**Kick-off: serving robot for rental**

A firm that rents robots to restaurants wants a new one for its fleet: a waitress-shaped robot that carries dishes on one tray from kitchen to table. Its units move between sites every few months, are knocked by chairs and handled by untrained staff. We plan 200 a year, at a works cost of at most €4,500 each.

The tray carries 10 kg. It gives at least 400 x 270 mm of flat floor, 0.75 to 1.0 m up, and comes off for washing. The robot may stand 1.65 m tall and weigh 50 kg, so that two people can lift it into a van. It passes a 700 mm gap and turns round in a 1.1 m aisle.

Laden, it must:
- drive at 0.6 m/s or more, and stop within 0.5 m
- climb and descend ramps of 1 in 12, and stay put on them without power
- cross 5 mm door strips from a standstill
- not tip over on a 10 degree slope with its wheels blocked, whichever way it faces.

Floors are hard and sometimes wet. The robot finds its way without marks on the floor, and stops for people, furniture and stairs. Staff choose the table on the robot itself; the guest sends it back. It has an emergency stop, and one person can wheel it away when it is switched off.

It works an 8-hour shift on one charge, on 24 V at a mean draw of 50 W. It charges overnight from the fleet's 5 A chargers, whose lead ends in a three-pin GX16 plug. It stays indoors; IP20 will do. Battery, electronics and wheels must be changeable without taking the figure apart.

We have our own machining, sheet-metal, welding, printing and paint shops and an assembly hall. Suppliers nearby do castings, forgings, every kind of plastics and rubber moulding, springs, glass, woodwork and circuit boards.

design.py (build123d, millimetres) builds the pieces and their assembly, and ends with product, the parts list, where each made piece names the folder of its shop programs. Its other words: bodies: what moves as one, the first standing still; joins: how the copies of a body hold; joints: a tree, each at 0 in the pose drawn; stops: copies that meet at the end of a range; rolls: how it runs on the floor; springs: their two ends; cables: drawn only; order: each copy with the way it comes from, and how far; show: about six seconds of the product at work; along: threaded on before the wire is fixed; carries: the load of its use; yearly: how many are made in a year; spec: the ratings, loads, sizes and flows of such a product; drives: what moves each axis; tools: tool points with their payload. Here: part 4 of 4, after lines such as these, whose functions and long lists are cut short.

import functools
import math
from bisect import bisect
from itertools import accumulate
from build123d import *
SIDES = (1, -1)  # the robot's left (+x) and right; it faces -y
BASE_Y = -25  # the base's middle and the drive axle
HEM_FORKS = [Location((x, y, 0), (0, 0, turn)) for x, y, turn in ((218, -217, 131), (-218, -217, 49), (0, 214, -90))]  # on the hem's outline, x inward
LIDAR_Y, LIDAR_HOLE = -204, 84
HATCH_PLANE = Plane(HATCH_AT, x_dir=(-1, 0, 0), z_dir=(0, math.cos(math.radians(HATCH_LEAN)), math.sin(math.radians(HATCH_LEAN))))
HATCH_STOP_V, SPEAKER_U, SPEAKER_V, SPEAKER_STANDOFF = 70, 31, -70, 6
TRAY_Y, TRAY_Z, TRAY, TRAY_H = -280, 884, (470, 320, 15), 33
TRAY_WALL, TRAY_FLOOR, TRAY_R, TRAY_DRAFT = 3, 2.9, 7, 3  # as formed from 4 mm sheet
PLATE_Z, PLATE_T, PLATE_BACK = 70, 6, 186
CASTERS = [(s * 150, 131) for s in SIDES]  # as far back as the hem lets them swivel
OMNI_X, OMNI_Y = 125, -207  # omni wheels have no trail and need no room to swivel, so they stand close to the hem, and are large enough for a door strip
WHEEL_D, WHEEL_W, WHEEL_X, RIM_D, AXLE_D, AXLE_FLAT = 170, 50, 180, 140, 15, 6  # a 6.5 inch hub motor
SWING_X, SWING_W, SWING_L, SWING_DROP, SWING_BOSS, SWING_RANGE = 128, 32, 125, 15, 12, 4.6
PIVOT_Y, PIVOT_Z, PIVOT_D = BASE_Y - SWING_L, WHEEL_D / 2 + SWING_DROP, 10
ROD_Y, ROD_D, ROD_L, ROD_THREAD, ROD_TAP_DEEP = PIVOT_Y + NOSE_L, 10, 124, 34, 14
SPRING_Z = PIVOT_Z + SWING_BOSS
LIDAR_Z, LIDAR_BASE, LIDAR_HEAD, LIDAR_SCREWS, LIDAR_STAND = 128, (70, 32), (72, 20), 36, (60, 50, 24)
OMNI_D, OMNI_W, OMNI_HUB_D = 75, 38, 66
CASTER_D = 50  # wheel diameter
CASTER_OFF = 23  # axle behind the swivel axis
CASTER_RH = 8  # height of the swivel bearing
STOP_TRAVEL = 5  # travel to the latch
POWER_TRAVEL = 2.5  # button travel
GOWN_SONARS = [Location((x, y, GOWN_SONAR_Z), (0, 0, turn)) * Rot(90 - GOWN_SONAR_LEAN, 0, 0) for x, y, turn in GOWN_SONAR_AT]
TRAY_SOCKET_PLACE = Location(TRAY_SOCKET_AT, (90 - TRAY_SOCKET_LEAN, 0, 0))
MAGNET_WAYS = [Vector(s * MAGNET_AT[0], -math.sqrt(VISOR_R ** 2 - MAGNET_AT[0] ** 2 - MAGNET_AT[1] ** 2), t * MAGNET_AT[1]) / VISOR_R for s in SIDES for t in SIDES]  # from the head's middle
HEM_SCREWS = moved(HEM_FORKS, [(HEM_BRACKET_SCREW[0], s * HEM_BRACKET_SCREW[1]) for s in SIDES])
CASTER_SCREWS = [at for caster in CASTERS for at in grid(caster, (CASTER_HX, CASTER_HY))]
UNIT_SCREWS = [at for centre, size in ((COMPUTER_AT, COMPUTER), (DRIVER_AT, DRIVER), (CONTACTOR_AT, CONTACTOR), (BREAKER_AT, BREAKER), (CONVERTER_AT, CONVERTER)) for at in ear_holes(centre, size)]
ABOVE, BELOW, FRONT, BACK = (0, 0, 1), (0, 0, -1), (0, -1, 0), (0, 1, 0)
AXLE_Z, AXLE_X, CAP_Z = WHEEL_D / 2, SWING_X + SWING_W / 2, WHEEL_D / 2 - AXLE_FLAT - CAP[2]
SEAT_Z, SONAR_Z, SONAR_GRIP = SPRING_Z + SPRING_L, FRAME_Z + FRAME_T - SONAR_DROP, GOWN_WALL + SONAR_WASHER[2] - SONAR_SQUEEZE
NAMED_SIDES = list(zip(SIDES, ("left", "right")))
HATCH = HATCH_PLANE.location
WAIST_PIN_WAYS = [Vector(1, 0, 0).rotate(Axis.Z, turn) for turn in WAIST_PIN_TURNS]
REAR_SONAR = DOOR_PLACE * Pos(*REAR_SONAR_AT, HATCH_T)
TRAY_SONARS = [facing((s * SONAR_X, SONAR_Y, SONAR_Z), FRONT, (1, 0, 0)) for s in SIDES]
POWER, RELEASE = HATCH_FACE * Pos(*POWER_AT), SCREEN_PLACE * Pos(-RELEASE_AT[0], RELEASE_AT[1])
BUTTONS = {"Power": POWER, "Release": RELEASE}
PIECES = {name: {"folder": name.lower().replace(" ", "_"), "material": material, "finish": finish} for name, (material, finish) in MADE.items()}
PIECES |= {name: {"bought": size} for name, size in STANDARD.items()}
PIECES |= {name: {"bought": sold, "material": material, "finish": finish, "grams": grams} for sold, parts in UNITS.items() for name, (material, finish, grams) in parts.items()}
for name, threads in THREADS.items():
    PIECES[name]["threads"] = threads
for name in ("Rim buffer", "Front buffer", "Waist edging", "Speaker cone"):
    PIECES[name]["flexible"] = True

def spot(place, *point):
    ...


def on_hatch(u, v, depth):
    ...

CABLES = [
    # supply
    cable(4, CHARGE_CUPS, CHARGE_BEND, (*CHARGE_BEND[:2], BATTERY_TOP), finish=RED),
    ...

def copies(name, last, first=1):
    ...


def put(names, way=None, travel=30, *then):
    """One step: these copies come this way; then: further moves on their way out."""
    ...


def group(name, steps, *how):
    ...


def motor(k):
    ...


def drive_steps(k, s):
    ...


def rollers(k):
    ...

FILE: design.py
def omni_steps(k, s):
    steps = [put(f"Wheel block-{k}"), put([f"Omni sleeve-{k}", f"Omni hub-{k}", *rollers(k)], (s, 0, 0)), put(f"Omni axle-{k}", (s, 0, 0), 60)]
    return [*group(f"front wheel {k}", steps, BELOW, 60), put(copies("Block screw", 2 * k, 2 * k - 1), BELOW, 60)]


def arm_steps(k, s, side):
    name = f"{side} arm"
    steps = [put(f"{name}-1"), put(f"Arm stiffener-{k}", BELOW, 310), put(f"Arm spacer-{k}", ABOVE, 40, (-s * 50, 0, 0)), put(f"Arm screw-{k}", (-s, 0, 0), 50),
             put(f"{side} resin bed-1") | {"in_place": "poured"}, put(f"Shoulder bracket-{k}", (-s, 0, 0), 40),
             *[put(copies(part, 2 * k, 2 * k - 1), (-s, 0, 0), 170) for part in ("Shoulder dowel", "Shoulder screw")]]
    return group(name.lower(), steps, (s, 0, 0), 150)


def panel_steps(k, s):
    return [*group(f"panel {k}", [put(f"Panel case-{k}"), put(f"Touch key-{k}", (s, 0, 0), 40)], (s, 0, 0), 40), put(copies("Panel screw", 2 * k, 2 * k - 1), (-s, 0, 0))]


def nutted(place, part, *inside):
    """A unit goes into its hole from outside, and its washer and nut on from inside."""
    way = Plane(place).z_dir
    return [put(part, way, 45), *[put(name, -way, 40) for name in inside]]


OUTWARD, INWARD = tuple(HATCH_PLANE.z_dir), tuple(-HATCH_PLANE.z_dir)
# In service: the door opens on battery, computer, driver, contactor and breaker, the hatch on converter and control board; wheels, casters and lidar come out from below.
#   The visor lifts off its magnets. With the screen and the tray frame off, each arm comes off by its two yoke screws; then the upper body, by its pins, and the gown, by the waist screws and the hem brackets.
ORDER = [
    put("Chassis plate-1"), put(copies("Fork dowel", 4), ABOVE), *omni_steps(1, 1), *omni_steps(2, -1),
    *[put([f"Caster {part}-{k}" for part in ("plate", "fork", "wheel")], BELOW) for k in range(1, len(CASTERS) + 1)],
    *[put([f"Caster screw-{k}" for k, (x, _) in enumerate(CASTER_SCREWS, 1) if s * (x - CASTERS[(k - 1) // 4][0]) > 0], BELOW, 14, (s * 3, 0, 0), (0, 0, -70)) for s in SIDES],  # past the axle bolts
    put(copies("Ballast", 2), ABOVE), put(copies("Ballast screw", 4), ABOVE, 60),
    put(copies("Pivot fork", 2), ABOVE), put(copies("Fork screw", 4), ABOVE, 50), put(copies("Guide rod", 2), ABOVE), put(copies("Rod screw", 2), BELOW), put(copies("Droop buffer", 2), ABOVE, 130),
    *drive_steps(1, 1), *drive_steps(2, -1),
    put(copies("Bump buffer", 2), ABOVE, 90), put(copies("Spring", 2), ABOVE, 100), put(copies("Spring seat", 2), ABOVE), put(copies("Seat nut", 2), ABOVE),
    put(copies("Battery stop", 3), ABOVE), put(copies("Bracket screw", 6), ABOVE, 60), put(copies("Post", 4), ABOVE, 130), put(copies("Post screw", 4), BELOW),
    *[put(f"Rim buffer-{k}", (s, 0, 0)) for k, s in enumerate(SIDES, 1)], put("Front buffer-1", FRONT),
    *group("spine", [put("Deck-1"), put("Spine-1", ABOVE), put(copies("Rack bar", 3), BACK), put("Spine pin-1", (1, 0, 0), 55), put("Waist plate-1", ABOVE, 260), put(copies("Spine sleeve", 2), BACK, 50),
                     put("Waist edging-1", ABOVE), put(copies("Cable saddle", 2), BACK), put(copies("Battery pad", 2), BELOW), put("Waist gasket-1", ABOVE, 260)], ABOVE),
    put(copies("Post screw", 8, 5), ABOVE),
    *group("rack", [put("Rack-1"), put(copies("Clinch nut", len(UNIT_SCREWS)), FRONT), put(copies("Board standoff", 4), FRONT)], BACK), put(copies("Rack screw", 6), BACK),
    put(["Computer-1", "Motor driver-1", "Contactor-1", "Breaker-1", "Converter-1"], BACK), put(copies("Unit screw", len(UNIT_SCREWS)), BACK, 70), put("Control board-1", BACK), put(copies("Board screw", 4), BACK),
    *group("gown", [put("Gown-1"), put(copies("Hatch insert", 10), OUTWARD), *[step for k, place in enumerate(GOWN_SONARS, 1) for step in nutted(place, f"Sonar-{k}", f"Sonar washer-{k}", f"Sonar nut-{k}")],
                    *nutted(TRAY_SOCKET_PLACE, "Tray socket-1", "Socket nut-1")], ABOVE, 1100),
    *group("waist ring", [put("Waist ring-1"), put("Waist gasket-2", BELOW)], ABOVE, 250), put(copies("Waist screw", 3), ABOVE, 250),
    *[put(f"Hem bracket-{k}", Plane(fork).x_dir, 20, (0, 0, -70)) for k, fork in enumerate(HEM_FORKS, 1)], put(copies("Hem screw", len(HEM_SCREWS)), BELOW, 70),
    *group("lidar", [put("Lidar stand-1"), put(["Lidar base-1", "Lidar rotor-1", "Lidar head-1"], ABOVE), put(copies("Lidar screw", 4), BELOW, 70)], BELOW, 190), put(copies("Bracket screw", 12, 9), BELOW, 70),
    put("Battery-1", BACK, 280), put("Battery stop-4", BACK, 60), put(copies("Bracket screw", 8, 7), ABOVE),
    *group("yoke", [put("Yoke-1"), put(copies("Yoke dowel", 2), FRONT), put(copies("Yoke dowel", 6, 3), BACK)], BACK), put(copies("Yoke bolt", 2), BACK, 70), put(copies("Yoke nut", 2), FRONT),
    *group("upper body", [put("Upper body-1"), put(copies("Screen insert", 4), BACK), *nutted(RELEASE, ["Release switch-1", "Release button-1"], "Release nut-1"), *[put(f"Visor magnet-{k}", way) for k, way in enumerate(MAGNET_WAYS, 1)]], ABOVE, 250),
    *[put(f"Waist pin-{k}", way, 50) for k, way in enumerate(WAIST_PIN_WAYS, 1)],
    *arm_steps(1, 1, "Left"), *arm_steps(2, -1, "Right"), put(copies("Yoke washer", 4), BACK, 110), put(copies("Yoke screw", 4), BACK, 110),
    put(["Screen-1", "Screen glass-1"], BACK, 50), put(copies("Screen screw", 4), BACK),
    *group("face", [put("Visor-1"), put(copies("Visor washer", 4), BACK), put(copies("Eye ring", 2), BACK, 70), put(copies("Eye mask", 2), FRONT), put(copies("Eye board", 2), BACK, 50), put(copies("Eye screw", 4), BACK, 50)], FRONT, 90),
    *group("tray frame", [put("Tray frame-1"), *[step for k, place in enumerate(TRAY_SONARS, 4) for step in nutted(place, f"Sonar-{k}", f"Sonar nut-{k}")],
                          put(["Junction box-1", "Floor sensor-1"], BELOW), put(copies("Junction screw", 4), BELOW), *panel_steps(1, 1), *panel_steps(2, -1)], ABOVE, 45, (0, -250, 0)),
    put(copies("Hand screw", 4), ABOVE),
    *group("tray", [put("Tray-1"), put(copies("Tray runner", 3), BELOW), put("Tray band-1", FRONT, 170), put("Tray band-2", BACK, 170)], ABOVE, 25, (0, -260, 0)),
    *group("hatch", [put("Hatch-1"), put(copies("Speaker standoff", 8), OUTWARD), *[put([f"Speaker {part}-{k}" for part in ("frame", "magnet", "cone", "terminals")], INWARD) for k in (1, 2)], put(copies("Speaker screw", 8), INWARD, 50),
                     put(["Stop button-1", "Stop head-1"], OUTWARD), put("Stop nut-1", INWARD), put("Stop contacts-1", INWARD),
                     *nutted(HATCH, ["Power switch-1", "Power button-1"], "Power nut-1")], OUTWARD, 90),
    *group("door", [put("Battery door-1"), put(["Charge socket-1", "Charge insert-1", "Charge pins-1"], INWARD), put("Charge nut-1", OUTWARD), *nutted(REAR_SONAR, "Sonar-6", "Sonar nut-6")], OUTWARD, 60),
    put(copies("Hatch screw", 10), OUTWARD)]


# ======== Bodies, joints and joins ========

BODIES = {"frame": ["Chassis plate-1"], "lidar head": ["Lidar rotor-1", "Lidar head-1"], "stop head": ["Stop head-1"], **{f"{name.lower()} button": [f"{name} button-1"] for name in BUTTONS}}
JOINTS = [{"name": "lidar", "type": "hinge", "on": "frame", "moves": "lidar head", "at": [0, LIDAR_Y, LIDAR_Z + LIDAR_BASE[1]], "axis": ABOVE},
          {"name": "stop", "type": "slide", "on": "frame", "moves": "stop head", "at": on_hatch(0, HATCH_STOP_V, 0), "axis": INWARD, "range": [0, STOP_TRAVEL]},
          *[{"name": name.lower(), "type": "slide", "on": "frame", "moves": f"{name.lower()} button", "at": spot(place, 0, 0, 0), "axis": tuple(-Plane(place).z_dir), "range": [0, POWER_TRAVEL]} for name, place in BUTTONS.items()]]
STOPS, SPRINGS, WHEELS = [], [], []
DRIVES = [{"joint": "lidar", "by": ["Lidar base-1", "Lidar rotor-1"], "rated": 0.005, "peak": 0.01, "speed": 3600}]
for k, (s, side) in enumerate(NAMED_SIDES, 1):
    swing, wheel = f"{side} swing", f"{side} wheel"
    BODIES[wheel] = [f"Motor rotor-{k}", f"Tyre-{k}", f"Brake disc-{k}", *copies("Hub bearing outer", 2 * k, 2 * k - 1)]
    BODIES[swing] = [f"Swing arm-{k}", f"Axle cap-{k}", *copies("Pivot bush", 2 * k, 2 * k - 1), *copies("Cap screw", 4 * k, 4 * k - 3), *[part for part in motor(k) if part not in BODIES[wheel]]]
    JOINTS += [{"name": swing, "type": "hinge", "on": "frame", "moves": swing, "at": [s * SWING_X, PIVOT_Y, PIVOT_Z], "axis": [-1, 0, 0], "range": [-SWING_RANGE, SWING_RANGE]},  # 10 mm up, and 10 down into a dip
               {"name": wheel, "type": "hinge", "on": swing, "moves": wheel, "at": [s * WHEEL_X, BASE_Y, AXLE_Z], "axis": [1, 0, 0]}]
    STOPS += [{"joint": swing, "at": at, "between": [f"Swing arm-{k}", f"{buffer} buffer-{k}"]} for at, buffer in ((SWING_RANGE, "Droop"), (-SWING_RANGE, "Bump"))]
    SPRINGS.append({"copy": f"Spring-{k}", "from": [swing, [s * SWING_X, ROD_Y, SPRING_Z]], "to": ["frame", [s * SWING_X, ROD_Y, SEAT_Z]]})
    DRIVES.append({"joint": wheel, "by": [f"Motor stator-{k}", f"Motor rotor-{k}"], "rated": 6, "peak": 16, "speed": 480, "brake": True})  # the driver limits them to 0.6 m/s (0.4 on ramps) and 0.7 m/s2
    omni = f"{side} omni wheel"
    BODIES[omni] = [f"Omni hub-{k}", *rollers(k)]
    JOINTS.append({"name": omni, "type": "hinge", "on": "frame", "moves": omni, "at": [s * OMNI_X, OMNI_Y, OMNI_D / 2], "axis": [1, 0, 0]})
    WHEELS += [[wheel, f"Tyre-{k}"], [omni, *rollers(k)]]
for k, (x, y) in enumerate(CASTERS, 1):
    swivel, wheel = f"swivel {k}", f"caster {k}"
    BODIES |= {swivel: [f"Caster fork-{k}"], wheel: [f"Caster wheel-{k}"]}
    JOINTS += [{"name": swivel, "type": "hinge", "on": "frame", "moves": swivel, "at": [x, y, PLATE_Z - CASTER_RH], "axis": ABOVE},
               {"name": wheel, "type": "hinge", "on": swivel, "moves": wheel, "at": [x, y + CASTER_OFF, CASTER_D / 2], "axis": [1, 0, 0]}]
    WHEELS.append([wheel, f"Caster wheel-{k}"])

# Nylon gets a primer before it is bonded. Screws in metal get thread locker; those of the axle caps take 4 N m, those of hatch and door 1.5.
JOINS = [*[["Spine-1", part, "weld"] for part in ("Deck-1", "Waist plate-1", *copies("Rack bar", 3), *copies("Spine sleeve", 2))],
         *[join for k in range(1, 5) for join in ([f"Visor magnet-{k}", "Upper body-1", "glue"], [f"Visor washer-{k}", "Visor-1", "glue"], [f"Visor washer-{k}", f"Visor magnet-{k}", "magnet"])],
         ["Front buffer-1", "Chassis plate-1", "glue"], ["Charge insert-1", "Charge socket-1", "press"], ["Waist gasket-1", "Waist plate-1", "glue"], ["Waist gasket-2", "Waist ring-1", "glue"],
         *[[part, host, how] for part in copies("Tray runner", 3) for host, how in (("Tray-1", "glue"), ("Tray frame-1", "rests"))],
         *[[f"Pivot bush-{k}", f"Swing arm-{(k + 1) // 2}", "press"] for k in range(1, 5)],  # sold oversize for an H7 bore and drawn as fitted
         *[[part, host, "press"] for parts, host in ((copies("Fork dowel", 4), "Chassis plate-1"), (["Spine pin-1"], "Spine-1"), (copies("Yoke dowel", 6), "Yoke-1"),
                                                     (copies("Shoulder dowel", 2), "Arm stiffener-1"), (copies("Shoulder dowel", 4, 3), "Arm stiffener-2")) for part in parts],  # m6 in H7
         *[[part, host, "press"] for parts, host in ((copies("Clinch nut", len(UNIT_SCREWS)) + copies("Board standoff", 4), "Rack-1"), (copies("Speaker standoff", 8), "Hatch-1")) for part in parts],  # self-clinching
         *[[part, host, "press"] for parts, host in ((copies("Hatch insert", 10), "Gown-1"), (copies("Screen insert", 4), "Upper body-1")) for part in parts]]
for k, side in enumerate(("Left", "Right"), 1):
    JOINS += [*[[f"{side} resin bed-1", part, "glue"] for part in (f"{side} arm-1", f"Arm stiffener-{k}")], [f"Eye ring-{k}", "Visor-1", "glue"], [f"Eye mask-{k}", f"Eye ring-{k}", "glue"], [f"Tray band-{k}", "Tray-1", "glue"],
              [f"Battery pad-{k}", "Deck-1", "glue"], [f"Rim buffer-{k}", "Chassis plate-1", "glue"], [f"Touch key-{k}", f"Panel case-{k}", "glue"], [f"Cable saddle-{k}", "Spine-1", "glue"],
              [f"Bump buffer-{k}", f"Guide rod-{k}", "press"], [f"Droop buffer-{k}", f"Guide rod-{k}", "press"]]  # the buffers are stretched over the rod

product = {
    "name": "Restaurant serving robot with one tray",
    "yearly": 200,
    "pieces": PIECES,
    "bodies": BODIES,
    "joins": JOINS,
    "joints": JOINTS,
    "stops": STOPS,
    "springs": SPRINGS,
    "drives": DRIVES,
    "rolls": {"along": FRONT, "wheels": WHEELS},
    "tools": [{"on": "Tray-1", "at": [0, TRAY_Y, TRAY_Z + TRAY_FLOOR], "payload_kg": 10}],
    "carries": [{"on": ["Tray-1"], "newtons": 100}],
    # Rails. Charge, 29.2 V 5 A on 0.75 mm2: socket -> the battery's charge port, which gives no current back. Battery, 24 V on 2.5 mm2: battery, with its fuse -> breaker.
    #   Drive, 24 V 20 A at both motors' peak, on 2.5 mm2: breaker's 25 A way -> contactor -> motor driver.
    #   Logic: breaker's 5 A way -> converter, enabled by the power switch; its 12 V 6 A -> computer and control board.
    #   On the board, a 2 A fuse at the inlet, and a resettable one for each branch: coil 0.5 A; tray 0.35 A; eyes and the body's sonars 0.2 A each.
    #   5 V 2 A: the computer's USB -> lidar. 3.3 V 0.1 A: the control board's regulator -> its controller and CAN transceiver.
    # Hub motors: three phases, encoder and brake in one lead from the driver, through the axle. The driver slows them; at rest, and whenever its supply fails,
    #   springs close the brakes, whose 59 N at the tyres hold the laden robot on a ramp of 1 in 12.
    # Brake release, 24 V 0.5 A: breaker's 5 A way -> release button -> the driver's release input, which feeds both brakes and locks its bridges. It passes neither contactor nor power switch,
    #   so the robot can be wheeled when it is stopped or switched off; its ring is lit meanwhile. The robot shuts down at a tenth of its charge, which leaves four hours for the brakes.
    # Stop button: one contact lies in series with the contactor's coil, so it cuts the drives at once and the brakes close; the other tells the control board.
    #   The board's transistor lies in series too, so releasing the button doesn't start the robot.
    # Battery: its BMS gives the charge left on CAN, and whether the charger's plug bridges the socket's third pin; while it does, the board keeps the contactor open.
    # Control board: CAN to driver, computer, battery and floor sensor, an output for the coil and one for the eyes, an input for each of six sonars, and one that both touch keys pull low.
    #   Supply, coil, stop button, eyes, the body's sonars, tray and CAN each have a plug of their own kind.
    # Tray: its floor sensor, two sonars and two keys plug into the junction box, whose cord plugs into the socket in the gown; no lead runs in the arms.
    #   The robot drives only while the floor sensor sees free floor, and backs only a short way, at 0.2 m/s, while the sonar in the door sees nothing.
    # Computer: lidar by USB, screen by one lead for video, touch and 12 V, and both loudspeakers from its amplifier.
    # The leads to hatch, door, gown, screen, release button, eyes, lidar and motors have slack enough to be unplugged outside; they are drawn taut and without their plugs
    "cables": CABLES,
    "order": ORDER,
    "show": [{"light": True, "seconds": 0.5}, {"move": {"roll": 700, "lidar": 1800}, "seconds": 2.5},
             {"move": {"lidar": 2880, **{f"swivel {k}": 180 for k in range(1, len(CASTERS) + 1)}}, "seconds": 1.5}, {"move": {"roll": 500, "lidar": 3960}, "seconds": 1.5}],
    "spec": {"size": [None, None, 1500], "grams": 48300, "ip": 20, "volts": 24, "watts": 50, "run_hours": 8},
}
